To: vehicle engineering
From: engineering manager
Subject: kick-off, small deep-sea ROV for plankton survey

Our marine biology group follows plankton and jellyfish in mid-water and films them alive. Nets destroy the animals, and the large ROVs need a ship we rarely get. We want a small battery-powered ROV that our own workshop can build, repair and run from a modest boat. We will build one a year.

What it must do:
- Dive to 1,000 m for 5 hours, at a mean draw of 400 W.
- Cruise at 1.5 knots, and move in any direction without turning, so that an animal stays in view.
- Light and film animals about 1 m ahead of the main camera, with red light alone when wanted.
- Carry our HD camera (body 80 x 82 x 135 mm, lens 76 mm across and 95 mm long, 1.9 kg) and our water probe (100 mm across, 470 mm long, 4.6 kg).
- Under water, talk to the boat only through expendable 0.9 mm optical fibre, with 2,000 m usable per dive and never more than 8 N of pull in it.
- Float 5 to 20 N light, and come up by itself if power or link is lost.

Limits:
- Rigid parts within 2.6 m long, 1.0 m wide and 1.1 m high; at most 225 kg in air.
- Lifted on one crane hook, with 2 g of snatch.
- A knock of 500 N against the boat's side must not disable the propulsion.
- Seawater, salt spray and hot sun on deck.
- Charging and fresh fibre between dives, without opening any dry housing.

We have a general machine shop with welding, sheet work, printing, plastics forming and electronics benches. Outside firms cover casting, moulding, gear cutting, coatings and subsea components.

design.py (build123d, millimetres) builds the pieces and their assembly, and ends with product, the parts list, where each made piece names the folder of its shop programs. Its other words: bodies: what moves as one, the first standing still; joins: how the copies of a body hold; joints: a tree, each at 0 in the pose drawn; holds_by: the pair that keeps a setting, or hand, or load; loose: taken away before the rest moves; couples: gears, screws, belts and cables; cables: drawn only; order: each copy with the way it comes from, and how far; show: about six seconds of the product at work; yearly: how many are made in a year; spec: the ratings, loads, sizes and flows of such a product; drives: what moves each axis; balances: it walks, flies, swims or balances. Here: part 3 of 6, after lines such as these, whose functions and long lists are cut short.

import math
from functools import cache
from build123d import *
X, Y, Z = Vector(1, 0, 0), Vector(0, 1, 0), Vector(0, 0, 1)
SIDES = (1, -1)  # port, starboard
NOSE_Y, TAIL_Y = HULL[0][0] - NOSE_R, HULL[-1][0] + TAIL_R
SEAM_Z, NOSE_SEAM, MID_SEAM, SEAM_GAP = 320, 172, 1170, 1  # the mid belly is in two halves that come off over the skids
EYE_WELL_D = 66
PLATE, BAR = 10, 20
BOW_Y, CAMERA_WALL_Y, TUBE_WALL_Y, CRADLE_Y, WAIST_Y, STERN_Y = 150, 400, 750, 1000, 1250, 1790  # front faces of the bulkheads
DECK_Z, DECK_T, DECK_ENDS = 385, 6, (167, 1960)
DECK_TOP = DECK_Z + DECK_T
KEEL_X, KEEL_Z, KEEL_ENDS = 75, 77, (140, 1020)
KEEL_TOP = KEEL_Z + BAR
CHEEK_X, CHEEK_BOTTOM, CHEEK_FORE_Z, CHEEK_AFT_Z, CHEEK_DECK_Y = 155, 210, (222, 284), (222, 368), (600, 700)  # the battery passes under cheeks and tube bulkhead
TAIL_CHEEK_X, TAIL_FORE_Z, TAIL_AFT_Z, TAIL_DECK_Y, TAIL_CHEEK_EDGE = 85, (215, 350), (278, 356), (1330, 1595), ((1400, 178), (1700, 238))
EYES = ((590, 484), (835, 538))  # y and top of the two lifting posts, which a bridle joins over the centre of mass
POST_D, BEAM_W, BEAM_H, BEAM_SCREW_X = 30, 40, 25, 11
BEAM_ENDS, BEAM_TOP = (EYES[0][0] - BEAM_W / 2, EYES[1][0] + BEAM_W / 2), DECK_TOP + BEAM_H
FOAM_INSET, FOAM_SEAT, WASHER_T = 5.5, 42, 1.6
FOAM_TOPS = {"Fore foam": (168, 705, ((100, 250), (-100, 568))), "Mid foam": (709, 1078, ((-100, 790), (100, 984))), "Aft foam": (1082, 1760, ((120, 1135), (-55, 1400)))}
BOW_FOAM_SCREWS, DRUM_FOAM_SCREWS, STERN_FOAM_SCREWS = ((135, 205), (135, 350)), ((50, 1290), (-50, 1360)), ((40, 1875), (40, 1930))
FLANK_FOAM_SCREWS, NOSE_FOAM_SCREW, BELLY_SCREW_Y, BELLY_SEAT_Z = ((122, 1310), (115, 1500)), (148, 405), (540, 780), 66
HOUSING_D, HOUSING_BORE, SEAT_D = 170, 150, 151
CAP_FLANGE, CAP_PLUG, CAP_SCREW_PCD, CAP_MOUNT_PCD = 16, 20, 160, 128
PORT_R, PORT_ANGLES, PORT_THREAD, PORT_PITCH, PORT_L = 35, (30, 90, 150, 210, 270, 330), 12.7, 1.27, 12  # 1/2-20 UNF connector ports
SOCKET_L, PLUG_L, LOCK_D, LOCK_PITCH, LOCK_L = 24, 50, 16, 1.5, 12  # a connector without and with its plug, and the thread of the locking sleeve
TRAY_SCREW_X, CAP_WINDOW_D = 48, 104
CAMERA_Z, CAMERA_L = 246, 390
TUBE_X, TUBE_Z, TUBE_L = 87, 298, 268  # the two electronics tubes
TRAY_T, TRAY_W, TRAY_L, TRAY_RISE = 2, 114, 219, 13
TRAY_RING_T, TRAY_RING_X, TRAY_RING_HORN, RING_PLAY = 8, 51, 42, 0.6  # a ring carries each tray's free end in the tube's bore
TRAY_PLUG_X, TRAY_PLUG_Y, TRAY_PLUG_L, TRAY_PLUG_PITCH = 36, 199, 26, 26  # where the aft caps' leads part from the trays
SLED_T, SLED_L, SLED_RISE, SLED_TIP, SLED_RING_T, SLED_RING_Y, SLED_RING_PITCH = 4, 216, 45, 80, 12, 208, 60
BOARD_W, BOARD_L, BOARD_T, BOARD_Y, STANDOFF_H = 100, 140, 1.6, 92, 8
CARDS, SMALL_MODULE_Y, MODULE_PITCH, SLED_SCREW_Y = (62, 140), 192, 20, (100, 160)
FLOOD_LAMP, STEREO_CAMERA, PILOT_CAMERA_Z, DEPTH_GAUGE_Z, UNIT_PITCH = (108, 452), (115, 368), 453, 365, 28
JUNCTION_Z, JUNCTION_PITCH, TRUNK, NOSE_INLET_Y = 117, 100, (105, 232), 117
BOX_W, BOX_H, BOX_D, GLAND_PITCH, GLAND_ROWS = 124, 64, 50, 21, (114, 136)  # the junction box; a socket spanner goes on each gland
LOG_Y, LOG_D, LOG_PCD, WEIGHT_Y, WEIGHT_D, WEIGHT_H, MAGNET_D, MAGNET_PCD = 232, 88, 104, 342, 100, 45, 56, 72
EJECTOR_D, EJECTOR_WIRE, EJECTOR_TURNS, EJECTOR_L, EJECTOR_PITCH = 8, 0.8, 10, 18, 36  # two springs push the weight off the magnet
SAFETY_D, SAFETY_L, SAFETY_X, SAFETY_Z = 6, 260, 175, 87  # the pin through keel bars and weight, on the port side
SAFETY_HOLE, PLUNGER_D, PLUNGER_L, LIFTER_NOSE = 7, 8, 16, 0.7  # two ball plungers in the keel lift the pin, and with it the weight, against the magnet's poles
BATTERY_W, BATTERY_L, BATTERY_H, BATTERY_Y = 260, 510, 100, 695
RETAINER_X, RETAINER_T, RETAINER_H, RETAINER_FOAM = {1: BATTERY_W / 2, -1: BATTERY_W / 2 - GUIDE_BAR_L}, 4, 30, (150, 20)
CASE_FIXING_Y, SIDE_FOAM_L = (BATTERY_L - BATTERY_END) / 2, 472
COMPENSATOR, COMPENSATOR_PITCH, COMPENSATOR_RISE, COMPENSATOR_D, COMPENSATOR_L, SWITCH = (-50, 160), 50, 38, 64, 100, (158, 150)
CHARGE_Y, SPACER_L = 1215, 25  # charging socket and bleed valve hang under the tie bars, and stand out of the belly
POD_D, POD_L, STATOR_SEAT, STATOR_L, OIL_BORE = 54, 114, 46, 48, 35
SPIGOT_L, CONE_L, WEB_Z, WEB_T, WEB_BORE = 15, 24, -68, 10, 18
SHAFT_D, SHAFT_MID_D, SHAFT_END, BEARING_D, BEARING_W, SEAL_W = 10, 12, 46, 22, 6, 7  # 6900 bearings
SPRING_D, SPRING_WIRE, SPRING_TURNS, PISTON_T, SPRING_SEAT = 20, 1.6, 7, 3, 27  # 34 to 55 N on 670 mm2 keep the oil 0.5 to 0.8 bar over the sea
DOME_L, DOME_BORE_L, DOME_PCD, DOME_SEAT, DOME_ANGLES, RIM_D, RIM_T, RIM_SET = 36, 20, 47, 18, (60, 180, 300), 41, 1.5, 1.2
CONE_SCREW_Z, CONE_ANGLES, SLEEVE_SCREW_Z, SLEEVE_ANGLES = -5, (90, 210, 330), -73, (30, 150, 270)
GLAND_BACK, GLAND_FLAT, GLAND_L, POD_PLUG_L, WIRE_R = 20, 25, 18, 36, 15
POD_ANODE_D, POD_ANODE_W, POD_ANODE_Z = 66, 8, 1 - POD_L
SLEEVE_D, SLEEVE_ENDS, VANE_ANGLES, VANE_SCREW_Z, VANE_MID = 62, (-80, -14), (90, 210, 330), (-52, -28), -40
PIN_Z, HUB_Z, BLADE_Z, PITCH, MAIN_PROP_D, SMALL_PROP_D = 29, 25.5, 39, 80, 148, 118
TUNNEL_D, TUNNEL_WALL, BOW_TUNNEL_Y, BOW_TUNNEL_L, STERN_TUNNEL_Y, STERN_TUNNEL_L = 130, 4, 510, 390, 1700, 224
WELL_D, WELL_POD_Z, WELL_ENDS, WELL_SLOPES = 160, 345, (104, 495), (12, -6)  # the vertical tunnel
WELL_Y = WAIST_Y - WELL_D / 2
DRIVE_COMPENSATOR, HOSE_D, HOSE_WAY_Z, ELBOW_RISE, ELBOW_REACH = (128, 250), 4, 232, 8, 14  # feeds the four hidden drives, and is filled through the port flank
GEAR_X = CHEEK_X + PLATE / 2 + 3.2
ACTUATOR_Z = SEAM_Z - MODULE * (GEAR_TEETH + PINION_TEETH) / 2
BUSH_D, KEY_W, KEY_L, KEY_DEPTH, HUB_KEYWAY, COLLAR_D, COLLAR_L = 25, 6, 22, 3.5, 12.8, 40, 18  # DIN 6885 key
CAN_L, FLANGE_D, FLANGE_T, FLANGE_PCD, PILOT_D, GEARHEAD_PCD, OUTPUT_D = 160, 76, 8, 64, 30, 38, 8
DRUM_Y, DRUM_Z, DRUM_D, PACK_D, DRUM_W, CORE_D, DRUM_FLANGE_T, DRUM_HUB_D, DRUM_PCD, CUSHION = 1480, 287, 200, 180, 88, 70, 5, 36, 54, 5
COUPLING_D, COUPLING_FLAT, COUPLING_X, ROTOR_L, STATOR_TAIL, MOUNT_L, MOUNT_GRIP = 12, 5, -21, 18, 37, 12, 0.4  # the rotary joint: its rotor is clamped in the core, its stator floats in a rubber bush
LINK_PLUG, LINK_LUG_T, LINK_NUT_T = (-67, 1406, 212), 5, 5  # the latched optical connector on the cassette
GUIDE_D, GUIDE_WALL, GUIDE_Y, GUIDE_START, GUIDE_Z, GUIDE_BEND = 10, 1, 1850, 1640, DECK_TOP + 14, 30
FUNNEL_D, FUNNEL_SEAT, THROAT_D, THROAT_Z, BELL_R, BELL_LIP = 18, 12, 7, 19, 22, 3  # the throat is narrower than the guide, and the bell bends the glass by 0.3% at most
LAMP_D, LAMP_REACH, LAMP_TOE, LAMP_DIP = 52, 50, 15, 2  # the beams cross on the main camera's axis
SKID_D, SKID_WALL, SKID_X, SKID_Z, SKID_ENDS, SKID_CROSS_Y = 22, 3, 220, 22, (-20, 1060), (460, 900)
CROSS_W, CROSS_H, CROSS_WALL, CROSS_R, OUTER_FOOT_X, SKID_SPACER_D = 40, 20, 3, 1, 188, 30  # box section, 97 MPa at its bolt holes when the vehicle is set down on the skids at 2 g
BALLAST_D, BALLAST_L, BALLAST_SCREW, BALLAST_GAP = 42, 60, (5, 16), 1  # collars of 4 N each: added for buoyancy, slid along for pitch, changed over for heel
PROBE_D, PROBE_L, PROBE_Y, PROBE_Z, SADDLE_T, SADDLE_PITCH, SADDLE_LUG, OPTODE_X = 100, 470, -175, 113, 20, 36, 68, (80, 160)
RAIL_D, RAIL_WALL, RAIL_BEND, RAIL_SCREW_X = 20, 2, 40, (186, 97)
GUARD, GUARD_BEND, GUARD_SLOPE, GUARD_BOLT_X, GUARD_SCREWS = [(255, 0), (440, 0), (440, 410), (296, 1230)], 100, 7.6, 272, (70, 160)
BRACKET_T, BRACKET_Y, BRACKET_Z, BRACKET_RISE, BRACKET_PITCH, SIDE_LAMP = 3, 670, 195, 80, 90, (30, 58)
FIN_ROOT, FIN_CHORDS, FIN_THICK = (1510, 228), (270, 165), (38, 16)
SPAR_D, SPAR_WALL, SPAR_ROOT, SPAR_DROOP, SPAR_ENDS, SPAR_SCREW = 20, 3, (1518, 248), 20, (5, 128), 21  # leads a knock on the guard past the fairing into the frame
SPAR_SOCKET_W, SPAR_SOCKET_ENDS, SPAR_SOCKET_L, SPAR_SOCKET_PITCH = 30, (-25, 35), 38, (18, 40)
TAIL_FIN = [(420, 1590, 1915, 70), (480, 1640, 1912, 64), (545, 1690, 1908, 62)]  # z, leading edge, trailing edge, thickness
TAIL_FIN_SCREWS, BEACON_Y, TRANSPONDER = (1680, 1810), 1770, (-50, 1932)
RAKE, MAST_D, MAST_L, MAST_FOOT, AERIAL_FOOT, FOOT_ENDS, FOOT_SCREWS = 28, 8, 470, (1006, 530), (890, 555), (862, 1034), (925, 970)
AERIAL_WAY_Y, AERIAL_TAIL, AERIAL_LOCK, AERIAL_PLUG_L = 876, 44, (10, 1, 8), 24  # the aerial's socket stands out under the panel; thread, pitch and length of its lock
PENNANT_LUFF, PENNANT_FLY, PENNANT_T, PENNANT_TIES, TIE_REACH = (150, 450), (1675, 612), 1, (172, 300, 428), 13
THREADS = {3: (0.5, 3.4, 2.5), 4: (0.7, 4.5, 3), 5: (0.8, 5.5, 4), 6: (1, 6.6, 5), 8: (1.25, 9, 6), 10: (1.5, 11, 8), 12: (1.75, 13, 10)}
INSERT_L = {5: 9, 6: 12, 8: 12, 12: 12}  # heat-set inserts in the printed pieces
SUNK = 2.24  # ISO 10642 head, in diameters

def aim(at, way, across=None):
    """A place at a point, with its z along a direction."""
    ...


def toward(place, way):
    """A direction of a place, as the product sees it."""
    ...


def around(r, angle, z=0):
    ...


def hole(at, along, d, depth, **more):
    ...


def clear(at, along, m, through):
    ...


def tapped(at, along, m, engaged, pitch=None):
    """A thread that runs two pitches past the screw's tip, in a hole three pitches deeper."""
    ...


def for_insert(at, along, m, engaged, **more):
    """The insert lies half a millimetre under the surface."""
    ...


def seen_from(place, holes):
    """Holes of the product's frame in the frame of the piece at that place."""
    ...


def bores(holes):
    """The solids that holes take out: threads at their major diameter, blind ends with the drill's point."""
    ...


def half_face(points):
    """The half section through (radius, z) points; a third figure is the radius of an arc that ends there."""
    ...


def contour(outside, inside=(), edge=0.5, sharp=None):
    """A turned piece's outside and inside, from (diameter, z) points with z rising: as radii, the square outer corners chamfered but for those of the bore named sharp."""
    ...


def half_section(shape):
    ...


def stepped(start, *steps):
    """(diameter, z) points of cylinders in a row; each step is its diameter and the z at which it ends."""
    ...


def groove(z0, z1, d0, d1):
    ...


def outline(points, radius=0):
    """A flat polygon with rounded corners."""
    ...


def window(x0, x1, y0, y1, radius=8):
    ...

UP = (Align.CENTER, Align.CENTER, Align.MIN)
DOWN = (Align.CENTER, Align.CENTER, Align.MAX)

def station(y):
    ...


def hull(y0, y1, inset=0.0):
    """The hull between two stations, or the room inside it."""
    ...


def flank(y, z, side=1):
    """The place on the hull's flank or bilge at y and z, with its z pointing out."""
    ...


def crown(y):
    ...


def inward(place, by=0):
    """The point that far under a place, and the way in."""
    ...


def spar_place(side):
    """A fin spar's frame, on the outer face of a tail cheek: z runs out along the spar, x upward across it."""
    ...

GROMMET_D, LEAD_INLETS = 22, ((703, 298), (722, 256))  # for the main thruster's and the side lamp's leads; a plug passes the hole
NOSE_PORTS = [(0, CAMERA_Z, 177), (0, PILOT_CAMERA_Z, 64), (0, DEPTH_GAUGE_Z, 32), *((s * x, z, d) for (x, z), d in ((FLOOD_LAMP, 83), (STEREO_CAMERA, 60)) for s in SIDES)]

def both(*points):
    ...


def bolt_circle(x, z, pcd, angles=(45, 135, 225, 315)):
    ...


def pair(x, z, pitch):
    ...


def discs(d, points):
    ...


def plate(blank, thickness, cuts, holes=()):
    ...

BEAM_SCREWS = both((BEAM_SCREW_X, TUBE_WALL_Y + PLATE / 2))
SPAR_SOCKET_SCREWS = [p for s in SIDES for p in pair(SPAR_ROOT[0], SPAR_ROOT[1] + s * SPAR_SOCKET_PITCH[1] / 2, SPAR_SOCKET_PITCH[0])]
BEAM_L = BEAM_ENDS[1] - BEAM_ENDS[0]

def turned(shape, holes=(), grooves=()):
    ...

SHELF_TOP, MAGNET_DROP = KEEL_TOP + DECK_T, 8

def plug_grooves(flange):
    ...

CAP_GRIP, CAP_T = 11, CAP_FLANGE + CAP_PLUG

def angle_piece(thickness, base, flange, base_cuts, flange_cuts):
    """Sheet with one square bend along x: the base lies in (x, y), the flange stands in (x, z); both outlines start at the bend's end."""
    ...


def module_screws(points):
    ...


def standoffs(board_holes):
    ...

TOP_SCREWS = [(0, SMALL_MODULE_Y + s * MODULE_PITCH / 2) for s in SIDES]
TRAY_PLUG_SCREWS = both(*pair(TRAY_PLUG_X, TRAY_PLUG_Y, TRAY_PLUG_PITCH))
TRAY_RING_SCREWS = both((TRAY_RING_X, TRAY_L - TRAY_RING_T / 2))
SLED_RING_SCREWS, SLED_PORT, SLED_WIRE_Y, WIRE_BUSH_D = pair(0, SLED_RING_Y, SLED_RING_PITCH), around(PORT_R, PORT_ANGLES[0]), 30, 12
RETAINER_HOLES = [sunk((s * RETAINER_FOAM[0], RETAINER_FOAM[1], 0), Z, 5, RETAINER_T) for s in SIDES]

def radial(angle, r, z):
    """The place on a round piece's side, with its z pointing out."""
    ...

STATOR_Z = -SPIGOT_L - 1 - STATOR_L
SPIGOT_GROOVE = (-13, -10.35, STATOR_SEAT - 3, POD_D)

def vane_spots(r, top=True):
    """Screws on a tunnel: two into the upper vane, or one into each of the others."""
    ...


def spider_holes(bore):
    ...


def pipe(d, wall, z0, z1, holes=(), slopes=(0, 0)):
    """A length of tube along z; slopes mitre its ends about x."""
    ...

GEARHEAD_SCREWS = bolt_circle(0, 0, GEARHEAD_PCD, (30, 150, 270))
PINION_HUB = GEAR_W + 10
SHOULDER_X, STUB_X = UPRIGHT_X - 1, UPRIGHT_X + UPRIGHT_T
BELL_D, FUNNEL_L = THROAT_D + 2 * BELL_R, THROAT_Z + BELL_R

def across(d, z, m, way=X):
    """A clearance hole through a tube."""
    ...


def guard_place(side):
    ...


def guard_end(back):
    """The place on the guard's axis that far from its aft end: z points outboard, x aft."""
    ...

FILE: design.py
def bracket(side):
    """The triangular shelf under a main thruster; side turns its point toward the nose."""
    start, x = 2 * BRACKET_T, -side
    shelf = [(-165 * x, start), (90 * x, start), (90 * x, 78), (-20 * x, 100), (-165 * x, start + 16)]
    flange = [(-165 * x, start), (90 * x, start), (90 * x, BRACKET_RISE + 18), (-75 * x, BRACKET_RISE + 18), (-165 * x, start + 16)]
    return angle_piece(BRACKET_T, shelf, flange, discs(5.5, pair(SIDE_LAMP[0] * x, SIDE_LAMP[1], UNIT_PITCH)), discs(5.5, pair(0, BRACKET_RISE, BRACKET_PITCH)))


def make_port_bracket():
    return bracket(1)


def make_starboard_bracket():
    return bracket(-1)


# ======== Fins and mast: their roots follow the fairing

FIN_POD_D = 30
SPAR = (SPAR_D, SPAR_WALL, *SPAR_ENDS, [across(SPAR_D, SPAR_SCREW, 5)])
SPAR_SOCKET_HOLES = [hole((0, 0, SPAR_SOCKET_L), -Z, SPAR_D + 0.25, SPAR_SOCKET_L + 5), clear((SPAR_SOCKET_ENDS[0], 0, SPAR_SCREW), X, 5, -SPAR_SOCKET_ENDS[0] - SPAR_D / 2),
                     tapped((SPAR_SOCKET_ENDS[1], 0, SPAR_SCREW), -X, 5, SPAR_SOCKET_ENDS[1] - SPAR_D / 2),
                     *seen_from(spar_place(1), [tapped((TAIL_CHEEK_X + PLATE / 2, y, z), X, 6, 15) for y, z in SPAR_SOCKET_SCREWS])]


def make_fin_spar():
    return pipe(*SPAR)


def make_spar_socket():
    """A length of flat bar whose mitred end is screwed to the tail cheek."""
    with BuildPart() as part:
        with BuildSketch(Plane.XY.offset(SPAR_SOCKET_L)):
            add(window(*SPAR_SOCKET_ENDS, -SPAR_SOCKET_W / 2, SPAR_SOCKET_W / 2, 0))
        extrude(amount=2 * SPAR_SOCKET_L, dir=-Z)
        split(bisect_by=Plane(Rot(0, SPAR_DROOP, 0)))
        add(bores(SPAR_SOCKET_HOLES), mode=Mode.SUBTRACT)
    return part.part


def side_fin_holes(side):
    spar = hole(spar_place(side).position, toward(spar_place(side), Z), SPAR_D + 0.15, SPAR_ENDS[1], flat=True)
    return seen_from(flank(*FIN_ROOT, side), [spar, *(for_insert(*inward(guard_place(side) * guard_end(back), RAIL_D / 2), 5, 10) for back in GUARD_SCREWS)])


@cache
def make_port_fin():
    """Droops from the bilge to a pod on which the thruster guard ends."""
    back = flank(*FIN_ROOT).inverse()
    tip = back * guard_place(1) * guard_end(sum(GUARD_SCREWS) / 2)
    pod = tip * Pos(0, 0, -FIN_POD_D / 2)
    with BuildPart() as part:
        for place, chord, thick in zip((Pos(0, 0, -14), pod), FIN_CHORDS, FIN_THICK):
            with BuildSketch(Plane(origin=place.position, z_dir=toward(place, Z), x_dir=toward(place, X) * math.copysign(1, toward(place, X).X))):
                Ellipse(chord / 2, thick / 2)
        loft()
        with Locations(pod * Rot(0, 90, 0)):
            add(turned(contour(stepped(-FIN_CHORDS[1] / 2 - 8, (FIN_POD_D, FIN_CHORDS[1] / 2 + 8)), edge=6)))
        with Locations(tip * Rot(0, 90, 0)):
            Cylinder(RAIL_D / 2, 300, mode=Mode.SUBTRACT)
        add(back * hull(1320, 1700, -0.05), mode=Mode.SUBTRACT)
        add(bores(side_fin_holes(1)), mode=Mode.SUBTRACT)
    return part.part


def make_starboard_fin():
    with BuildPart() as part:
        add(mirror(make_port_fin(), Plane.YZ, mode=Mode.PRIVATE))
    return part.part


def root_holes(stations):
    return [for_insert(crown(y).position, toward(crown(y), Z), 5, 9) for y in stations]


TAIL_FIN_HOLES = [*root_holes(TAIL_FIN_SCREWS), for_insert((0, BEACON_Y, TAIL_FIN[-1][0]), -Z, 8, 14)]


def make_tail_fin():
    with BuildPart() as part:
        for z, fore, aft, thick in TAIL_FIN:
            with BuildSketch(Plane.XY.offset(z)):
                with Locations((0, (fore + aft) / 2)):
                    Ellipse(thick / 2, (aft - fore) / 2)
        loft()
        add(hull(1540, 1950, -0.05), mode=Mode.SUBTRACT)
        with BuildSketch(Plane.XY.offset(400)):
            with Locations((0, sum(TAIL_FIN_SCREWS) / 2)):
                SlotOverall(100, 40, rotation=90)
        extrude(amount=110, mode=Mode.SUBTRACT)
        add(bores([*TAIL_FIN_HOLES, hole((0, GUIDE_Y, 400), Z, GUIDE_D + 4, 200), hole((0, BEACON_Y - 48, 500), Z, 5, 50)]), mode=Mode.SUBTRACT)  # the last lets the air out of the hollow
    return part.part


MAST, AERIAL = (Pos(0, *foot) * Rot(-RAKE, 0, 0) for foot in (MAST_FOOT, AERIAL_FOOT))
MAST_SOCKET = 26
MAST_FOOT_HOLES = [*root_holes(FOOT_SCREWS), for_insert(*inward(AERIAL), 12, 12)]
MAST_CAP = contour([(16, -14), (16, 4), (6, 16)], stepped(-14, (MAST_D + 0.1, 0), (0, 16)))


def make_mast_foot():
    with BuildPart() as part:
        with Locations(crown(sum(FOOT_ENDS) / 2) * Pos(0, 0, -6)):
            with Locations(Rot(0, 0, 90)):
                add(plate(window(-(FOOT_ENDS[1] - FOOT_ENDS[0]) / 2, (FOOT_ENDS[1] - FOOT_ENDS[0]) / 2, -15, 15, 14), 22, []))
        with Locations(MAST * Pos(0, 0, MAST_SOCKET), AERIAL):
            Cylinder(11, 45, align=DOWN)
        add(hull(820, 1080, -0.05), mode=Mode.SUBTRACT)
        add(bores([*MAST_FOOT_HOLES, hole(*inward(MAST, -MAST_SOCKET), MAST_D + 0.15, MAST_SOCKET, flat=True), hole(*inward(AERIAL), 11, 40)]), mode=Mode.SUBTRACT)
    return part.part


def make_mast():
    with BuildPart() as part:
        Cylinder(MAST_D / 2, MAST_L, align=UP)
    return part.part


def make_mast_cap():
    return turned(MAST_CAP)


def make_pennant():
    """Flat in (y, z); its luff is lashed along the mast."""
    luff = [(MAST * Pos(0, MAST_D / 2, s)).position for s in PENNANT_LUFF]
    eyelets = [tuple((MAST * Pos(0, TIE_REACH + 1.5, s)).position)[1:] for s in PENNANT_TIES]
    return plate(outline([*((p.Y, p.Z) for p in luff), (PENNANT_FLY[0], PENNANT_FLY[1] + 8), (PENNANT_FLY[0], PENNANT_FLY[1] - 8)]), PENNANT_T, discs(4, [*eyelets, (PENNANT_FLY[0] - 14, PENNANT_FLY[1] + 4)]))


# ======== Bought parts: screws, bearings and seals to their catalogue sizes

HEADS = {"Cap": "ISO4762", "Button": "ISO7380", "Countersunk": "ISO10642", "Set": "ISO4026"}


@cache
def make_screw(kind, m, length):
    cap_d, button_d = {3: (5.5, 5.7), 4: (7, 7.6), 5: (8.5, 9.5), 6: (10, 10.5), 8: (13, 14), 12: (18, 21)}[m]
    head = {"Cap": [(m / 2, 0), (cap_d / 2, 0), (cap_d / 2, 0.9 * m), (cap_d / 2 - 0.1 * m, m)], "Button": [(m / 2, 0), (button_d / 2, 0), (button_d / 2, 0.08 * m), (0.5 * m, 0.55 * m, m)],
            "Countersunk": [(m / 2, m / 2 - SUNK * m / 2), (SUNK * m / 2, 0)], "Set": [(m / 2, 0)]}[kind]
    key = THREADS[m][2] * {"Cap": 1, "Set": 0.62}.get(kind, 0.78)
    with BuildPart() as part:
        revolve(half_face([(0, -length), (0.4 * m, -length), (m / 2, 0.1 * m - length), *head, (0, head[-1][1])]), Axis.Z)
        with BuildSketch(Plane.XY.offset(head[-1][1])):
            RegularPolygon(key / 2, 6, major_radius=False)
        extrude(amount=-0.45 * m, mode=Mode.SUBTRACT)
    return part.part


def make_lock_nut(m):
    flats, height, insert = {5: (8, 4.7, 1.5), 6: (10, 5.2, 1.8)}[m]
    with BuildPart() as part:
        with BuildSketch():
            RegularPolygon(flats / 2, 6, major_radius=False)
        extrude(amount=height)
        Cylinder(0.46 * flats, height + insert, align=UP)
        Cylinder(m / 2, 30, mode=Mode.SUBTRACT)
    return part.part


def make_ring(outer, bore, height):
    with BuildPart() as part:
        Cylinder(outer / 2, height, align=UP)
        Cylinder(bore / 2, height, align=UP, mode=Mode.SUBTRACT)
    return part.part


def make_grommet(wall):
    """Split, laid round its lead and pushed in until its lip snaps out; z = 0 is the middle of the wall that it sits in."""
    lip = [(GROMMET_D - 1, -wall / 2 - 2), (GROMMET_D + 1.6, -wall / 2)]
    return turned(contour([*lip, *stepped(-wall / 2, (GROMMET_D, wall / 2), (GROMMET_D + 5, wall / 2 + 2))], stepped(-wall / 2 - 2, (8, wall / 2 + 2))))


def make_wire_bush():
    return turned(contour(stepped(-SLED_T, (WIRE_BUSH_D, 0), (WIRE_BUSH_D + 3, 1.5)), stepped(-SLED_T, (9, 1.5)), edge=0.3))


def make_insert(m):
    with BuildPart() as part:
        Cylinder(m / 2 + 0.5, INSERT_L[m], align=DOWN)
        Cylinder(m / 2, INSERT_L[m], align=DOWN, mode=Mode.SUBTRACT)
    return part.part


def make_o_ring(bore, cord):
    with BuildPart() as part:
        Torus((bore + cord) / 2, cord / 2)
    return part.part


def make_dowel(d, length):
    return turned(contour(stepped(0, (d, length)), edge=0.3))

def make_shaft_seal(bore, outer):
    return turned(([(outer / 2, 0), (outer / 2, SEAL_W)], [(outer / 2 - 1.5, 0), (outer / 2 - 1.5, 4), (bore / 2 + 1.6, 4), (bore / 2 + 1.6, 1), (bore / 2 - 0.1, 1), (bore / 2 - 0.1, 2), (bore / 2 + 0.6, SEAL_W)]))


def make_diaphragm():
    """Half full, with its stem flush with the dome's tip; it rolls 8 mm each way, which is 10 ml in all. The oil is under z = 0, the spring stands in the piston."""
    with BuildPart() as part:
        revolve(half_face([(0, 0), (13, 0), (13, 6), (16.2, 6, -1.61), (16.2, 0), (RIM_D / 2, 0), (RIM_D / 2, RIM_T), (17, RIM_T), (17, 6), (12.2, 6, 2.41),
                           (12, 6), (12, 11), (10.8, 11), (10.8, PISTON_T), (1.5, PISTON_T), (1.5, DOME_L), (0, DOME_L)]), Axis.Z)
    return part.part


def coil_spring(outer, wire, turns, length):
    with BuildPart() as part:
        with BuildLine() as coil:
            Helix((length - wire) / turns, length - wire, (outer - wire) / 2, center=(0, 0, wire / 2))
        with BuildSketch(Plane(coil.line @ 0, z_dir=coil.line % 0)):
            Circle(wire / 2)
        sweep(path=coil.line, is_frenet=True)
    return part.part


def make_diaphragm_spring():
    return coil_spring(SPRING_D, SPRING_WIRE, SPRING_TURNS, SPRING_SEAT - PISTON_T - (RIM_SET - RIM_T) / 2)


def make_ejector_spring():
    return coil_spring(EJECTOR_D, EJECTOR_WIRE, EJECTOR_TURNS, EJECTOR_L)


def hex_fitting(thread, thread_l, flats, hex_l, *body):
    """A threaded fitting: its thread points to -z, its body rises in steps above the hexagon."""
    with BuildPart() as part:
        revolve(half_section(contour(stepped(-thread_l, (thread, 0), *body))), Axis.Z)
        with BuildSketch():
            RegularPolygon(flats / 2, 6, major_radius=False)
        extrude(amount=hex_l)
    return part.part


def make_connector():
    return hex_fitting(PORT_THREAD, PORT_L, 19, 8, (15, SOCKET_L - LOCK_L), (LOCK_D, SOCKET_L))


def make_connector_nut():
    with BuildPart() as part:
        with BuildSketch():
            RegularPolygon(19 / 2, 6, major_radius=False)
            Circle(PORT_THREAD / 2, mode=Mode.SUBTRACT)
        extrude(amount=LINK_NUT_T)
    return part.part


def make_connector_plug():
    """Moulded on its lead; in its connector's frame. All are drawn with room for the thickest lead."""
    return turned(contour(stepped(SOCKET_L - LOCK_L, (20, 36), (16, PLUG_L)), stepped(SOCKET_L - LOCK_L, (LOCK_D, SOCKET_L), (12, PLUG_L))))


def make_tray_connector():
    """With its plug in, which comes from aft."""
    with BuildPart() as part:
        Box(TRAY_PLUG_PITCH + 8, 12, TRAY_T, align=UP)
        Box(18, TRAY_PLUG_L, 16, align=UP)
        add(bores([clear((x, y, TRAY_T), -Z, 3, TRAY_T) for x, y in pair(0, 0, TRAY_PLUG_PITCH)]), mode=Mode.SUBTRACT)
    return part.part


def make_port_plug():
    return hex_fitting(PORT_THREAD, PORT_L, 19, 6, (14, 8))


def make_anode_plug():
    return hex_fitting(PORT_THREAD, PORT_L, 19, 6, (14, 6), (20, 16))


def make_hose_nipple():
    return hex_fitting(PORT_THREAD, PORT_L, 19, 6, (8, 25))


def make_gland():
    return hex_fitting(10, 7, 14, 6, (12, GLAND_L))


def make_pod_connector():
    return hex_fitting(10, 7, 14, 6, (12, 10), (15, 28), (10, POD_PLUG_L))


def make_oil_valve():
    return hex_fitting(6, 6, 10, 4, (8, 10))


def make_relief_valve():
    return hex_fitting(PORT_THREAD, PORT_L, 19, 8, (17, 24))


def make_hose_elbow():
    """Its barb swivels, and points along x."""
    with BuildPart() as part:
        add(hex_fitting(6, 6, 10, 4, (9, ELBOW_RISE + 4)))
        with Locations(aim((0, 0, ELBOW_RISE), X)):
            Cylinder(HOSE_D / 2 + 0.5, ELBOW_REACH, align=UP)
    return part.part


def make_charging_socket():
    return hex_fitting(6, 10, 22, 6, (24, 40), (20, 63))


def make_bleed_valve():
    return hex_fitting(6, 10, 22, 6, (18, 40), (20, 56), (6, 63))


SPACER_SOCKET = [hole((0, 0, SPACER_L), -Z, 6, 13, flat=True)]
POD_ANODE_SOCKET = [hole((POD_ANODE_D / 2, 0, POD_ANODE_W / 2), -X, 4, (POD_ANODE_D - POD_D) / 2 + 0.5, flat=True)]
BALLAST_SOCKET = [hole((BALLAST_GAP / 2, -BALLAST_SCREW[1], 0), X, 4, 16, flat=True)]


def make_spacer():
    with BuildPart() as part:
        add(hex_fitting(6, 10, 13, SPACER_L, (12, SPACER_L)))
        add(bores(SPACER_SOCKET), mode=Mode.SUBTRACT)
    return part.part


def make_pod_anode():
    return turned(contour(stepped(0, (POD_ANODE_D, POD_ANODE_W)), stepped(0, (POD_D + 0.1, POD_ANODE_W))), POD_ANODE_SOCKET)


def make_ballast_half():
    """Two alike close round a skid, each with one screw into the other."""
    seat = Vector(*BALLAST_SCREW)
    with BuildPart() as part:
        revolve(half_section(contour(stepped(-BALLAST_L / 2, (BALLAST_D, BALLAST_L / 2)), stepped(-BALLAST_L / 2, (SKID_D, BALLAST_L / 2)), edge=1)), Axis.Z)
        split(bisect_by=Plane.YZ.offset(BALLAST_GAP / 2))
        add(bores([hole(seat, X, 7.5, BALLAST_D / 2, flat=True, above=0), clear(seat, -X, 4, seat.X), *BALLAST_SOCKET]), mode=Mode.SUBTRACT)
    return part.part


def make_safety_pin():
    return turned(contour(stepped(-SAFETY_L, (SAFETY_D, 0), (9, 10), (24, 22), (8, 26))))


def plunger(nose):
    """As it stands, with its sprung nose pushed in to that length; z = 0 is its back."""
    with BuildPart() as part:
        revolve(half_section(contour(stepped(-PLUNGER_L - nose, (4, -PLUNGER_L), (PLUNGER_D, 0)), edge=0.3)), Axis.Z)
        with BuildSketch():
            RegularPolygon(2, 6, major_radius=False)
        extrude(amount=-3, mode=Mode.SUBTRACT)
    return part.part


def make_drag_plunger():
    return plunger(STUB_X - PLUNGER_L - DRUM_W / 2 - DRUM_FLANGE_T)


def make_lifting_plunger():
    return plunger(LIFTER_NOSE)


def make_coupling_rotor():
    with BuildPart() as part:
        revolve(half_section(contour(stepped(0, (COUPLING_D, ROTOR_L)), edge=0.3)), Axis.Z)
        with Locations((COUPLING_FLAT, 0, 0)):
            Box(COUPLING_D, COUPLING_D, ROTOR_L, align=(Align.MIN, Align.CENTER, Align.MIN), mode=Mode.SUBTRACT)
    return part.part


def make_key():
    with BuildPart() as part:
        with BuildSketch():
            SlotOverall(KEY_L, KEY_W)
        extrude(amount=KEY_W)
    return part.part


def make_tilt_gearmotor():
    return turned(contour(stepped(-125, (32, -3), (44, 0), (19.95, 2)), stepped(-125, (0, -12), (OUTPUT_D + 0.2, 2))), [clear((x, y, 0), -Z, 3, 3) for x, y in GEARHEAD_SCREWS])


OUTPUT_L = SPIGOT_L + FLANGE_T + GEAR_X - CHEEK_X + PLATE / 2 + PINION_HUB


def make_tilt_output():
    with BuildPart() as part:
        revolve(half_section(contour(stepped(-11.9, (OUTPUT_D, OUTPUT_L)))), Axis.Z)
        with Locations((OUTPUT_D / 2 - 1, 0, OUTPUT_L)):
            Box(2, OUTPUT_D, 14, align=(Align.MIN, Align.CENTER, Align.MAX), mode=Mode.SUBTRACT)
    return part.part


def sockets(points, m, depth):
    """Tapped holes in a bought unit's base."""
    return [hole((x, y, 0), Z, m, depth, flat=True) for x, y in points]


def block(w, l, h, holes=(), corner=2):
    return plate(window(-w / 2, w / 2, -l / 2, l / 2, corner), h, [], holes)


def lens_unit(d, length, glass, holes=(), bezel=0):
    """A lamp or camera in its own pressure case: base on z = 0, the glass recessed at the far end."""
    return turned(contour(stepped(0, (d, length - 14), (d + bezel, length)) if bezel else stepped(0, (d, length)), [(0, 0), (0, length - 4), (glass, length - 4), (glass + 4, length)], edge=1.5), holes)


UNIT_SOCKETS, MODULE_SOCKETS = sockets(pair(0, 0, UNIT_PITCH), 5, 10), sockets(pair(0, 0, MODULE_PITCH), 3, 6)
ENCODER_SOCKETS = sockets([p for p in bolt_circle(0, 0, FLANGE_PCD) if p[1] > 0], 5, 10)
CAMERA_SOCKETS, JUNCTION_SOCKETS = sockets([(0, y) for y in SLED_SCREW_Y], 6, 10), sockets(pair(0, 0, JUNCTION_PITCH), 5, 10)
COMPENSATOR_SOCKETS, SWITCH_SOCKETS, TRANSPONDER_SOCKET = sockets(pair(0, 0, COMPENSATOR_PITCH), 5, 10), sockets([(0, 10), (0, -10)], 5, 10), sockets([(0, 0)], 8, 14)
PROBE_SOCKETS = [hole((0, PROBE_D / 2, x), -Y, 4, 9, flat=True) for x in OPTODE_X]
LAMP_BACK, LAMP_PLUG_D, LAMP_PLUG_L = 45, 15, 28  # the wet-mateable plug on the back of an outboard lamp


def make_flood_lamp():
    return lens_unit(72, 88, 58, UNIT_SOCKETS)


def make_stereo_camera():
    return lens_unit(50, 98, 30, UNIT_SOCKETS)


def make_pilot_camera():
    return lens_unit(58, 128, 38, UNIT_SOCKETS)


def make_arm_lamp():
    with BuildPart() as part:
        add(lens_unit(LAMP_D, 115, 44, bezel=8))
        Cylinder(LAMP_PLUG_D / 2, LAMP_PLUG_L, align=DOWN)
    return part.part


def make_side_lamp():
    with BuildPart() as part:
        Box(UNIT_PITCH + 12, 20, 12, align=UP)
        with Locations(aim((-35, 0, 30), X)):
            add(lens_unit(52, 70, 38))
            Cylinder(LAMP_PLUG_D / 2, LAMP_PLUG_L, align=DOWN)
        add(bores(sockets(pair(0, 0, UNIT_PITCH), 5, 8)), mode=Mode.SUBTRACT)
    return part.part


def box_gland(side, row, step):
    """On an end of the junction box, in the hull's frame."""
    return aim((side * BOX_W / 2, GLAND_ROWS[row], JUNCTION_Z + step * GLAND_PITCH), side * X, Y)


JUNCTION = aim((0, BOW_Y, JUNCTION_Z), -Y, X)
BOX_ENDS = {s: [box_gland(s, 0, step) for step in (-1, 0, 1)] + [box_gland(s, 1, step) for step in (-0.5, 0.5)] for s in SIDES}
BOX_FLOOR = [aim((x, NOSE_INLET_Y + y, JUNCTION_Z - BOX_H / 2), -Z, X) for x, y in ((GLAND_PITCH / 2, -6), (-GLAND_PITCH / 2, -6), (0, 12))]
BOX_BACK = [aim((x, BOW_Y, JUNCTION_Z + 3), Y, X) for x, _ in pair(0, 0, GLAND_PITCH)]


def make_junction_box():
    """With its fourteen glands, a fill valve, and a sprung diaphragm of 30 ml under the dome on its lid; its oil shrinks 8 ml on a dive."""
    with BuildPart() as part:
        add(block(BOX_W, BOX_H, BOX_D, JUNCTION_SOCKETS, 2))
        revolve(half_section(contour([(54, BOX_D), (54, BOX_D + 12), (34, BOX_D + 22, 10), (3, BOX_D + 22), (3, BOX_D + 26)])), Axis.Z)
        with Locations(*(JUNCTION.inverse() * spot for spot in [*BOX_ENDS[1][1:], *BOX_ENDS[-1], *BOX_FLOOR, *BOX_BACK])):
            add(make_gland())
        with Locations(JUNCTION.inverse() * BOX_ENDS[1][0]):
            add(make_oil_valve())
    return part.part


def make_depth_gauge():
    return hex_fitting(8, 9, 22, 8, (24, 100))


def make_hd_camera():
    with BuildPart() as part:
        extrude(window(-40, 40, 60, 195, 4), 82)
        with Locations(aim((0, 195, SLED_RISE - SLED_T), Y)):
            add(lens_unit(76, 95, 64))
        add(bores(CAMERA_SOCKETS), mode=Mode.SUBTRACT)
    return part.part


def make_encoder_head():
    return plate(window(-30, 30, 14, SEAM_Z - ACTUATOR_Z - 28, 3), 18, [], ENCODER_SOCKETS)


def make_doppler_log():
    return turned(contour([(60, -54), (LOG_D, -46), *stepped(-46, (LOG_D, 0), (LOG_PCD + 14, 5), (LOG_D, 52))[1:]]), [clear((x, y, 5), -Z, 5, 5) for x, y in bolt_circle(0, 0, LOG_PCD)])


def make_release_magnet():
    return turned(contour(stepped(-MAGNET_DROP, (MAGNET_D, 0), (MAGNET_PCD + 14, 5), (MAGNET_D, 30))), [clear((x, y, 5), -Z, 5, 5) for x, y in pair(0, 0, MAGNET_PCD)])


def make_anode():
    return turned(contour([(50, 0), (44, 16)], stepped(0, (6.6, 6), (12, 16))))


FILLER = aim((0, COMPENSATOR_D / 2, COMPENSATOR_RISE), Y)
FILLER_SOCKET = [hole(*inward(FILLER), 6, 8, flat=True)]


def make_compensator(holes=()):
    with BuildPart() as part:
        Box(COMPENSATOR_PITCH + 20, 24, 14, align=UP)
        with Locations(aim((-COMPENSATOR_L / 2, 0, COMPENSATOR_RISE), X)):
            add(turned(contour(stepped(0, (COMPENSATOR_D, COMPENSATOR_L)), edge=4)))
        add(bores([*COMPENSATOR_SOCKETS, *holes]), mode=Mode.SUBTRACT)
    return part.part


def make_probe():
    """Conductivity, temperature, depth and fluorescence, in one case: the sensors behind a guard at one end, the plug at the other."""
    with BuildPart() as part:
        revolve(half_section(contour(stepped(-PROBE_L / 2, (PROBE_D, PROBE_L / 2), (20, PROBE_L / 2 + 22)), stepped(-PROBE_L / 2, (PROBE_D - 16, 14 - PROBE_L / 2), (0, PROBE_L / 2 + 22)), edge=2)), Axis.Z)
        for z in (45 - PROBE_L / 2, PROBE_L / 2 - 45):
            revolve(groove(z - 1, z + 1, PROBE_D - 3, PROBE_D + 2), Axis.Z, mode=Mode.SUBTRACT)
        with Locations((0, 0, 2 - PROBE_L / 2)):
            with PolarLocations(22, 3):
                Cylinder(9, 14, align=UP)
        add(bores(PROBE_SOCKETS), mode=Mode.SUBTRACT)
    return part.part


def make_optode():
    """Lies along the probe, on two feet."""
    with BuildPart() as part:
        with Locations(aim((0, -20, 16), X, Y)):
            add(turned(contour(stepped(-70, (26, 70)), edge=3)))
        with Locations(*((x, -4) for x, _ in pair(0, 0, OPTODE_X[1] - OPTODE_X[0]))):
            Box(16, 22, 8, align=UP)
        add(bores([clear((x, 0, 8), -Z, 4, 8) for x, _ in pair(0, 0, OPTODE_X[1] - OPTODE_X[0])]), mode=Mode.SUBTRACT)
    return part.part


def make_eye_bolt():
    with BuildPart() as part:
        revolve(half_section(contour(stepped(-20, (12, 0), (30, 8)))), Axis.Z)
        with Locations((0, 0, 26)):
            Torus(21, 6, rotation=(0, 90, 0))
    return part.part


def make_beacon():
    return turned(contour([*stepped(-13, (8, 0), (56, 22)), (0, 50, 28)], edge=0.5))


def make_transponder():
    return turned(contour(stepped(0, (44, 95), (36, 125)), edge=3), TRANSPONDER_SOCKET)


def make_aerial():
    return turned(contour(stepped(-AERIAL_TAIL, (AERIAL_LOCK[0], -INSERT_L[12]), (12, 0), (20, 40), (12, 180), (22, 216)), edge=0.8))


AERIAL_PLUG_ENDS = (AERIAL_LOCK[2] - AERIAL_TAIL - AERIAL_PLUG_L, AERIAL_LOCK[2] - AERIAL_TAIL)


def make_aerial_plug():
    """In the aerial's frame; it passes the deck's hole."""
    back, mouth = AERIAL_PLUG_ENDS
    return turned(contour(stepped(back, (9, back + 10), (14, mouth)), stepped(back, (5, -AERIAL_TAIL), (AERIAL_LOCK[0], mouth))))


def make_cable_tie():
    """Drawn tight round the mast, through an eyelet of the pennant."""
    with BuildPart() as part:
        with BuildSketch():
            with Locations((0, (TIE_REACH - MAST_D / 2) / 2)):
                SlotOverall(TIE_REACH + MAST_D / 2 + 2, MAST_D + 2, rotation=90)
                SlotOverall(TIE_REACH + MAST_D / 2, MAST_D, rotation=90, mode=Mode.SUBTRACT)
        extrude(amount=1.25, both=True)
    return part.part


INSIDE_HEADS = [*map(crown, FOOT_SCREWS + TAIL_FIN_SCREWS)]


def foam(y0, y1, region, holes, reliefs=()):
    """Syntactic foam, which its supplier machines to the fairing's inside and fits with threaded inserts; region is its share of the cross-section."""
    holes = [*holes, *(hole(*inward(p), 16, 9, flat=True) for p in INSIDE_HEADS if y0 - 8 < p.position.Y < y1 + 8)]
    with BuildPart() as part:
        add(hull(y0, y1, FOAM_INSET))
        extrude(station(y0 - 10) * region, y1 - y0 + 20, dir=Y, mode=Mode.INTERSECT)
        add([*bores(holes), *reliefs], mode=Mode.SUBTRACT)
    return part.part


def top_foam(name, shafts, reliefs=()):
    y0, y1, spots = FOAM_TOPS[name]
    holes = [*(hole((x, y, DECK_TOP), Z, 8, FOAM_SEAT + 1) for x, y in spots), *(hole((x, y, DECK_TOP + FOAM_SEAT), Z, 22, 160, above=0) for x, y in spots), *(hole((0, y, z), Z, d, 200) for y, z, d in shafts)]
    return foam(y0, y1, window(-250, 250, DECK_TOP, 600, 0), holes, reliefs)


def beam_room():
    return [Solid.make_box(BEAM_W + 2, BEAM_L + 2, BEAM_H + 2, Plane((-BEAM_W / 2 - 1, BEAM_ENDS[0] - 1, DECK_TOP - 1))), *bores([hole((x, y, BEAM_TOP), Z, 13, 8, flat=True) for x, y in BEAM_SCREWS])]


def make_fore_foam():
    return top_foam("Fore foam", [(EYES[0][0], DECK_TOP, POST_D + 2), (EYES[0][0], EYES[0][1] - 5, EYE_WELL_D + 10)], beam_room())


def make_mid_foam():
    """Its wide shaft holds the aerial's plug and the slack of its lead."""
    return top_foam("Mid foam", [(EYES[1][0], DECK_TOP, POST_D + 2), (AERIAL_WAY_Y, DECK_TOP, 54)], beam_room())


def make_aft_foam():
    """Hollowed over the funnel and the fibre that runs up to it, and grooved for the guide."""
    bell = BELL_D / 2 + BELL_LIP + 3
    rooms = [extrude(Pos(0, 0, DECK_TOP - 1) * window(-half, half, y0, y1, 5), GUIDE_Z + top - DECK_TOP + 1, dir=Z)
             for half, y0, y1, top in ((bell, DRUM_Y + 40, GUIDE_START + FUNNEL_SEAT + 4, bell), (GUIDE_D, GUIDE_START, GUIDE_Y, GUIDE_D))]
    return top_foam("Aft foam", [(WELL_Y, DECK_TOP, WELL_D + 3)], rooms)


def inserts(points):
    return [hole((x, y, DECK_Z), -Z, 6, 18, flat=True) for x, y in points]


def bow_foam(side):
    reliefs = [Solid.make_cylinder(r, 400, Plane((side * x, 100, z), z_dir=Y)) for x, z, r in ((0, CAMERA_Z, HOUSING_D / 2 + 3), (TRUNK[0] - 6, TRUNK[1], 18))]
    x, y = FOAM_TOPS["Fore foam"][2][0]
    reliefs.append(Solid.make_cylinder(6, 5, Plane((side * x, y, DECK_Z), z_dir=-Z)))  # under the tip of the fore foam's screw
    reliefs += bores([hole((0, WEIGHT_Y, SAFETY_Z), X, SAFETY_D + 3, 200)])
    return foam(168, 392, outline([(side * x, z) for x, z in ((64, DECK_Z), (64, DECK_Z - BAR - 2), (1, DECK_Z - BAR - 2), (1, CAMERA_Z), (64, CAMERA_Z), (64, 112), (88, 112), (88, 0), (250, 0), (250, DECK_Z))]), inserts((side * x, y) for x, y in BOW_FOAM_SCREWS), reliefs)


def make_port_bow_foam():
    return bow_foam(1)


def make_starboard_bow_foam():
    return bow_foam(-1)


NOSE_INSERTS = [hole((x, BOW_Y, z), -Y, 6, 14, flat=True) for x, z in both(NOSE_FOAM_SCREW)]


def make_nose_foam():
    """Stands on two pillars, with the looms behind it."""
    with BuildPart() as part:
        add(hull(NOSE_Y, NOSE_SEAM, FOAM_INSET))
        extrude(station(NOSE_Y) * window(-250, 250, 150, 600, 0), 71, dir=Y, mode=Mode.INTERSECT)
        extrude([station(BOW_Y) * face for face in discs(26, both(NOSE_FOAM_SCREW))], 48, dir=-Y)
        add(bores([*NOSE_INSERTS, *(hole((x, NOSE_Y, z), Y, d, 75, flat=True) for x, z, d in NOSE_PORTS)]), mode=Mode.SUBTRACT)
    return part.part


BELLY_SCREWS = both(*((KEEL_X, y) for y in BELLY_SCREW_Y))


def make_belly_foam():
    """A slab round the keel bars, under the battery."""
    port = [(KEEL_X - 11, KEEL_TOP - 1), (KEEL_X - 11, KEEL_Z), (KEEL_X + 11, KEEL_Z), (KEEL_X + 11, KEEL_TOP - 1), (250, KEEL_TOP - 1), (250, 0)]
    holes = [*(h for x, y in BELLY_SCREWS for h in (hole((x, y, BELLY_SEAT_Z), -Z, 21, 40, above=0), hole((x, y, BELLY_SEAT_Z), Z, 7, KEEL_Z - BELLY_SEAT_Z + 1, flat=True))),
             *(hole((x, y, KEEL_TOP), -Z, SKID_SPACER_D + 3, 60) for x, y in both(*((KEEL_X, y) for y in SKID_CROSS_Y)))]
    return foam(414, 990, outline(port + [(-x, z) for x, z in port[::-1]]), holes)


def retainer_place(side):
    return aim((RETAINER_X[side], BATTERY_Y, KEEL_TOP), side * X, side * Y)


def side_foam_inserts(side):
    return [hole(*inward(retainer_place(side) * aim((*h["at"][:2], RETAINER_T), -Z)), 5, 18, flat=True) for h in RETAINER_HOLES]


def side_foam(side):
    """Screwed to a retainer of the battery, and relieved for the side bracket's nuts; the port one has a recess for the fingers that draw the battery out."""
    reliefs = [extrude(window(side * 182, side * 250, BRACKET_Y - BRACKET_PITCH / 2 - 12, BRACKET_Y + BRACKET_PITCH / 2 + 12, 5), CHEEK_BOTTOM, dir=Z)]
    reliefs += [extrude(Pos(0, 0, CHEEK_BOTTOM) * window(158, 174, BATTERY_Y + 90, BATTERY_Y + 190, 6), 35, dir=-Z)] * (side > 0)
    return foam(BATTERY_Y - SIDE_FOAM_L / 2, BATTERY_Y + SIDE_FOAM_L / 2, window(RETAINER_X[side] + side * RETAINER_T, side * 250, KEEL_TOP, CHEEK_BOTTOM - 3, 0), side_foam_inserts(side), reliefs)


def make_port_battery_foam():
    return side_foam(1)


def make_starboard_battery_foam():
    return side_foam(-1)


def flank_foam(side):
    """Grooved for the leads and the hose to the tail, and notched for the fin's spar."""
    region = outline([(side * x, z) for x, z in ((95, DECK_Z), (95, 335), (128, 335), (128, 283), (95, 283), (95, 0), (250, 0), (250, DECK_Z))])
    return foam(1284, 1540, region, inserts((side * x, y) for x, y in FLANK_FOAM_SCREWS), [Solid.make_box(500, 60, SPAR_ROOT[1] + 42, Plane((-250, SPAR_ROOT[0] - SPAR_SOCKET_W / 2 - 2, 0)))])


def make_port_flank_foam():
    return flank_foam(1)


def make_starboard_flank_foam():
    return flank_foam(-1)


def make_drum_foam():
    half = DRUM_W / 2 + DRUM_FLANGE_T + 3
    reliefs = [Solid.make_box(20, 10, 120, Plane((-10, 1258, 275))), Solid.make_box(2 * half, 30, DECK_Z, Plane((-half, DRUM_Y - DRUM_D / 2 - 3, 0)))]
    return foam(1264, 1392, window(-78, 78, 0, DECK_Z, 0), inserts(DRUM_FOAM_SCREWS), reliefs)


def make_stern_foam():
    return foam(1838, 1954, window(-250, 250, 0, DECK_Z, 0), inserts(STERN_FOAM_SCREWS), bores([hole((*TRANSPONDER, DECK_Z), -Z, 18, 10, flat=True)]))


# ======== Where every copy stands, and in what order it goes in
# Screws without a lock nut are set with a thread locker, which also keeps the sea from between steel and aluminium.
# The outside leads are laid and plugged into the housings before the deck goes on; those to main thrusters, outboard lamps and probe end in plugs outside the fairing.
# Service
#   From outside: the battery is charged and bled under the belly; main thrusters, outboard lamps and probe unplug and unbolt; the ballast collars shift;
#     the oil of the four hidden drives is read and topped up through the port flank, that of the main thrusters at their own valves.
#   Four screws of the belly hatch: the drum's cassette is let down, unplugged, laid flat and slid aft. A spare one, spliced and tested on the bench, goes in the same way,
#     once a leader has drawn its fibre up through the guide.
#   Probe, nose cap and keepers off: the camera housing draws out forward on the slack of its lead, and the junction box can be filled.
#   The vehicle stays on its feet for all that follows. With its thruster and guard off (to port the drop weight too, to starboard the collars), a belly half drops 13 mm and comes out over the skid.
#   Port half off: the battery, unplugged and freed by two screws, slides out with its fuses.
#   That side's half, the mid top panel, top foam, rail and strap off: an electronics housing, unplugged and unbolted, moves aft off its bulkhead and comes out sideways whole.
#     The tail's panels, foam and fins stay on: the rail's aft screw is reached from below.

places, bodies, joins, order = {}, {"frame": []}, [], []


class Steps(list):
    """A run of assembly steps: the vehicle's own, or those of a unit that is built on the bench at a place."""

    def __init__(self, place=Location(), body=None):
        super().__init__()
        self.place, self.body = place, body

    def copy(self, piece, at, body=None):
        places.setdefault(piece, []).append(self.place * at)
        name = f"{piece}-{len(places[piece])}"
        if body or self.body:
            bodies.setdefault(body or self.body, []).append(name)
        return name

    def put(self, names, way, travel, **how):
        self.append({"put": names, **({"from": [round(v, 5) for v in toward(self.place, way)], "travel": travel} if self and way else {}), **how})

    def bend_way(self, *moves):
        """The last step comes in by several straight moves, given from its place outward."""
        self[-1] = {"put": self[-1]["put"], "path": [list(move) for move in moves]}

    def fit(self, piece, at=Location(), way=None, travel=300, body=None, **how):
        name = self.copy(piece, at, body)
        self.put([name], way, travel, **how)
        return name

    def drive(self, piece, spots, travel, body=None):
        """Screws and fittings, each along its own z."""
        ways = {}
        for spot in spots:
            ways.setdefault(tuple(round(v, 5) + 0 for v in toward(spot, Z)), []).append(self.copy(piece, spot, body))
        for way, names in ways.items():
            self.put(names, way, travel)
        return [name for names in ways.values() for name in names]

    def screw(self, kind, m, length, spots, body=None):
        return self.drive(f"{kind} screw M{m}x{length}", spots, length + 2 * m, body)

    def inserts(self, host, at, holes):
        """Heat-set inserts in a printed piece."""
        for h in holes:
            if "insert" in h:
                spot = at * aim(h["at"], -Vector(h["along"])) * Pos(0, 0, -0.5)
                join("press", host, *self.drive(f"Insert M{h['insert']}", [spot], 25))  # knurled and melted in

    def bearing(self, size, at, way, travel, turning, standing):
        rings = [self.copy(f"Bearing {size} inner ring", at, turning), self.copy(f"Bearing {size} outer ring", at, standing)]
        self.put(rings, way, travel)
        return rings

    def take(self, name, unit, way, travel):
        order.append({"group": name, "steps": list(unit)})
        self.put([f"@{name}"], way, travel)


def join(how, *names):
    joins.extend([names[0], other, how] for other in names[1:])


def above(z, points):
    return [Pos(x, y, z) for x, y in points]


def below(z, points):
    return [aim((x, y, z), -Z) for x, y in points]


def fore_of(y, points):
    return [aim((x, y, z), -Y) for x, z in points]


def aft_of(y, points):
    return [aim((x, y + PLATE, z), Y) for x, z in points]


def oil_port(length):
    """With its x round the pod, the way that a hose leaves."""
    return radial(180, GLAND_FLAT, GLAND_BACK - length) * Rot(0, 0, -90)


def close_pod(unit, length, fitting="Hose elbow", turn=0):
    """Closes a thruster or the actuator dry. Through the fitting, held uppermost, the air is then drawn out and oil pumped in until the stem shows.
    A main thruster is topped up the same way; the hidden drives are fed through their hoses."""
    end = Pos(0, 0, -length) * Rot(180, 0, 0)
    unit.drive(fitting, [oil_port(length) * Rot(0, 0, turn)], 15)
    unit.fit("Diaphragm", end * Pos(0, 0, (RIM_SET - RIM_T) / 2), -Z, 20)
    unit.fit("Diaphragm spring", end * Pos(0, 0, (RIM_SET - RIM_T) / 2 + PISTON_T), -Z, 40)
    unit.fit("Dome", end, -Z, 45)
    unit.screw("Cap", 3, 25, [end * Pos(around(DOME_PCD / 2, -a, DOME_SEAT)) for a in DOME_ANGLES])


def spigot_seal(unit):
    unit.fit("Spigot O-ring", Pos(0, 0, sum(SPIGOT_GROOVE[:2]) / 2), in_place="opened")


def spigot_screws(unit):
    unit.screw("Countersunk", 3, 8, [radial(a, POD_D / 2, CONE_SCREW_Z) for a in CONE_ANGLES])


def gland_place(length):
    return radial(0, GLAND_FLAT, GLAND_BACK - length)


def thruster(name, place, mount, blades, body=None, mount_holes=(), inlet="Gland", oil=("Oil valve", 0)):
    spin = f"{name} rotor"
    unit, rotor, cone = Steps(place, body), Steps(place, spin), Steps(place, body)
    shaft = rotor.fit("Propeller shaft")
    magnet = rotor.fit("Motor rotor", Pos(0, 0, STATOR_Z + 3), -Z, 70)
    front = [rotor.bearing(6900, Pos(0, 0, k * BEARING_W - SPIGOT_L), Z, 70, spin, body or "frame") for k in (0, 1)]
    nose = cone.fit("Output cone")
    spigot_seal(cone)
    join("press", cone.fit("Shaft seal", Pos(0, 0, CONE_L - SEAL_W), Z, 15), nose)  # a seal's ribbed rubber case is 0.2 over size
    housing = unit.fit("Motor housing")
    rear = unit.bearing(6900, Pos(0, 0, WEB_Z - BEARING_W), Z, 85, spin, body or "frame")
    stator = unit.fit("Motor stator", Pos(0, 0, STATOR_Z), Z, 75)
    unit.take(f"{name} shaft", rotor, Z, 85)
    unit.take(f"{name} cone", cone, Z, 70)
    spigot_screws(unit)
    unit.drive(inlet, [gland_place(POD_L)], 15)
    close_pod(unit, POD_L, *oil)
    unit.fit("Pod anode", Pos(0, 0, POD_ANODE_Z) * Rot(0, 0, 90), -Z, 60)  # the nylon sleeve parts the housing from the frame's anodes
    unit.screw("Set", 4, 6, [radial(90, POD_D / 2 + 6, POD_ANODE_Z + POD_ANODE_W / 2)])  # bears on a bare spot
    unit.inserts(unit.fit(mount, way=Z, travel=140), Location(), mount_holes)
    unit.screw("Button", 4, 10, [radial(a, SLEEVE_D / 2, SLEEVE_SCREW_Z) for a in SLEEVE_ANGLES])
    join("press", unit.fit("Drive pin", aim((-9, 0, PIN_Z), X), X, 20, spin), shaft)  # m6 in H7, and shut in by the propeller's hub
    unit.fit(blades, way=Z, travel=60, body=spin)
    unit.screw("Cap", 4, 16, [Pos(0, 0, SHAFT_END + 8)], spin)  # set with thread locker; the pin carries the torque both ways
    join("glue", shaft, magnet)
    join("glue", housing, stator)
    join("press", shaft, rear[0], front[0][0], front[1][0])
    join("press", housing, rear[1])
    join("press", nose, front[0][1], front[1][1])
    propellers.append({"name": f"{name} propeller", "on": body or "frame", "moves": spin, "place": place, "by": [stator, magnet]})
    return unit


ELBOW_TURNS = {TUNNEL_D: 0, WELL_D: 180}


def tunnel_thruster(name, place, tunnel, d):
    unit = thruster(name, place, *(("Lateral spider", "Tunnel propeller") if d == TUNNEL_D else ("Vertical spider", "Right propeller")), mount_holes=spider_holes(d - 2 * TUNNEL_WALL), oil=("Hose elbow", ELBOW_TURNS[d]))
    unit.fit(tunnel, way=Z, travel=400)
    unit.screw("Button", 5, 16, vane_spots(d / 2, False))
    unit.drive("Wall grommet", [radial(0, d / 2 - DECK_T / 2, GLAND_BACK - POD_L)], 20)
    return unit


def port_place(cap, across, up):
    """A cap's connector port, by its side (-1, 0 or 1, to port) and its height (-1 or 1); z points out of the cap."""
    return aim(cap.position + around(PORT_R, 90 - 60 * across).X * X + up * around(PORT_R, 90 - 60 * across).Y * Z, toward(cap, -Z), X)


def capped(place, leads, anode=None):
    """An end cap with its O-rings and connectors, the port that has the housing's own anode, and blanking plugs in the others."""
    unit = Steps(place)
    unit.fit("End cap")
    cap_seals(unit, CAP_FLANGE)
    spots = {(across, up): place.inverse() * port_place(place, across, up) for across in (-1, 0, 1) for up in SIDES}
    for kind, keys in leads.items():
        unit.drive(kind, [spots.pop(key) for key in keys], 20)
    if anode:
        unit.drive("Anode plug", [spots.pop(anode)], 20)
    unit.drive("Port plug", spots.values(), 20)
    return unit


def plug_in(place, leads):
    for kind, keys in leads.items():
        build.drive(f"{kind} plug", [port_place(place, *key) for key in keys], LOCK_L + 2)


def cap_seals(unit, flange):
    for z0, z1, *_ in plug_grooves(flange):
        unit.fit("Cap O-ring", Pos(0, 0, (z0 + z1) / 2), in_place="opened")


def cap_screws(unit, cap, flange=CAP_FLANGE):
    unit.screw("Cap", 4, 20, [cap * aim(around(CAP_SCREW_PCD / 2, a, flange - CAP_GRIP), -Z) for a in (0, 90, 180, 270)])


def tray_place(rise):
    return aim((0, rise, CAP_T), -Z.cross(X), X)


def tray_screws(unit, thickness):
    unit.screw("Cap", 4, thickness + 8, above(CAP_T + thickness, pair(0, 0, 2 * TRAY_SCREW_X)))


def leak_probe(unit):
    join("glue", unit[0]["put"][0], unit.fit("Leak probe", Pos(0, -LEAK_DROP, CAP_T), Z, 20))

FRONT_CAPS = {s: aim((s * TUBE_X, TUBE_WALL_Y + PLATE, TUBE_Z), Y, -X) for s in SIDES}
AFT_CAPS = {s: aim((s * TUBE_X, TUBE_WALL_Y + PLATE + 2 * CAP_FLANGE + TUBE_L, TUBE_Z), -Y, X) for s in SIDES}
CAMERA_CAP = aim((0, CAMERA_WALL_Y, CAMERA_Z), -Y, X)
TRAY, SLED = tray_place(TRAY_RISE), Rot(0, 0, 180) * tray_place(SLED_RISE)
LEAK_DROP = 63  # each housing has a probe this far under its axis, on the cap that carries the tray or sled
CAMERA_LEADS = {"Coax connector": [(-1, -1)]}
FRONT_LEADS = {1: {"Connector": [(a, u) for a in (-1, 0, 1) for u in SIDES]}, -1: {"Connector": [(-1, -1), (-1, 1)], "Coax connector": [(0, -1), (1, -1)]}}
AFT_LEADS = {1: {"Connector": [(0, 1), (1, 1), (1, -1)], "Power connector": [(0, -1)]}, -1: {"Connector": [(0, 1)], "Coax connector": [(-1, -1)], "Optical connector": [(-1, 1)]}}
BOARD = aim((0, BOARD_Y, TRAY_T - STANDOFF_H), -Z, X)


def electronics(side, tray_name, board, board_holes, modules, small):
    """Wired on the front cap with the tube off; the aft cap is held at the tube's mouth while its slack leads are plugged into the tray's end."""
    unit, tray_unit = capped(FRONT_CAPS[side], FRONT_LEADS[side]), Steps(FRONT_CAPS[side] * TRAY)
    join("press", tray_unit.fit(tray_name), *tray_unit.drive("Standoff", [aim((x, y, TRAY_T), -Z) for x, y in standoffs(board_holes)], 15))  # self-clinching
    leak_probe(unit)
    unit.take(tray_name, tray_unit, Z, 30)
    tray_screws(unit, TRAY_T)
    unit.fit(small, TRAY * aim((0, SMALL_MODULE_Y, 0), -Z, Y), Y, 40)
    unit.screw("Button", 3, 6, [TRAY * p for p in above(TRAY_T, TOP_SCREWS)])
    for piece, (x, y) in modules:
        unit.fit(piece, TRAY * Pos(x, y, TRAY_T), -Y, 70)
    unit.screw("Button", 3, 6, [TRAY * p for p in below(0, module_screws(spot for _, spot in modules))])
    unit.fit(board, TRAY * BOARD, Y, 70)
    unit.screw("Button", 3, 6, [TRAY * BOARD * p for p in above(BOARD_T, board_holes)])
    for s in SIDES:
        unit.fit("Tray connector", TRAY * aim((s * TRAY_PLUG_X, TRAY_PLUG_Y, TRAY_T - STANDOFF_H), -Z, X), Y, 40)
    unit.screw("Button", 3, 6, [TRAY * p for p in below(-STANDOFF_H, TRAY_PLUG_SCREWS)])
    unit.fit("Tray ring", TRAY * aim((0, TRAY_L - TRAY_RING_T, TRAY_RISE), Y, -X), Z, 30)
    unit.screw("Button", 3, 10, [TRAY * p for p in below(0, TRAY_RING_SCREWS)])
    unit.fit("Electronics tube", Pos(0, 0, CAP_FLANGE), Z, 260)
    cap_screws(unit, Location())
    unit.take(f"{tray_name} aft cap", capped(AFT_CAPS[side], AFT_LEADS[side], (-side, -1)), Z, 40)
    cap_screws(unit, FRONT_CAPS[side].inverse() * AFT_CAPS[side])
    return unit
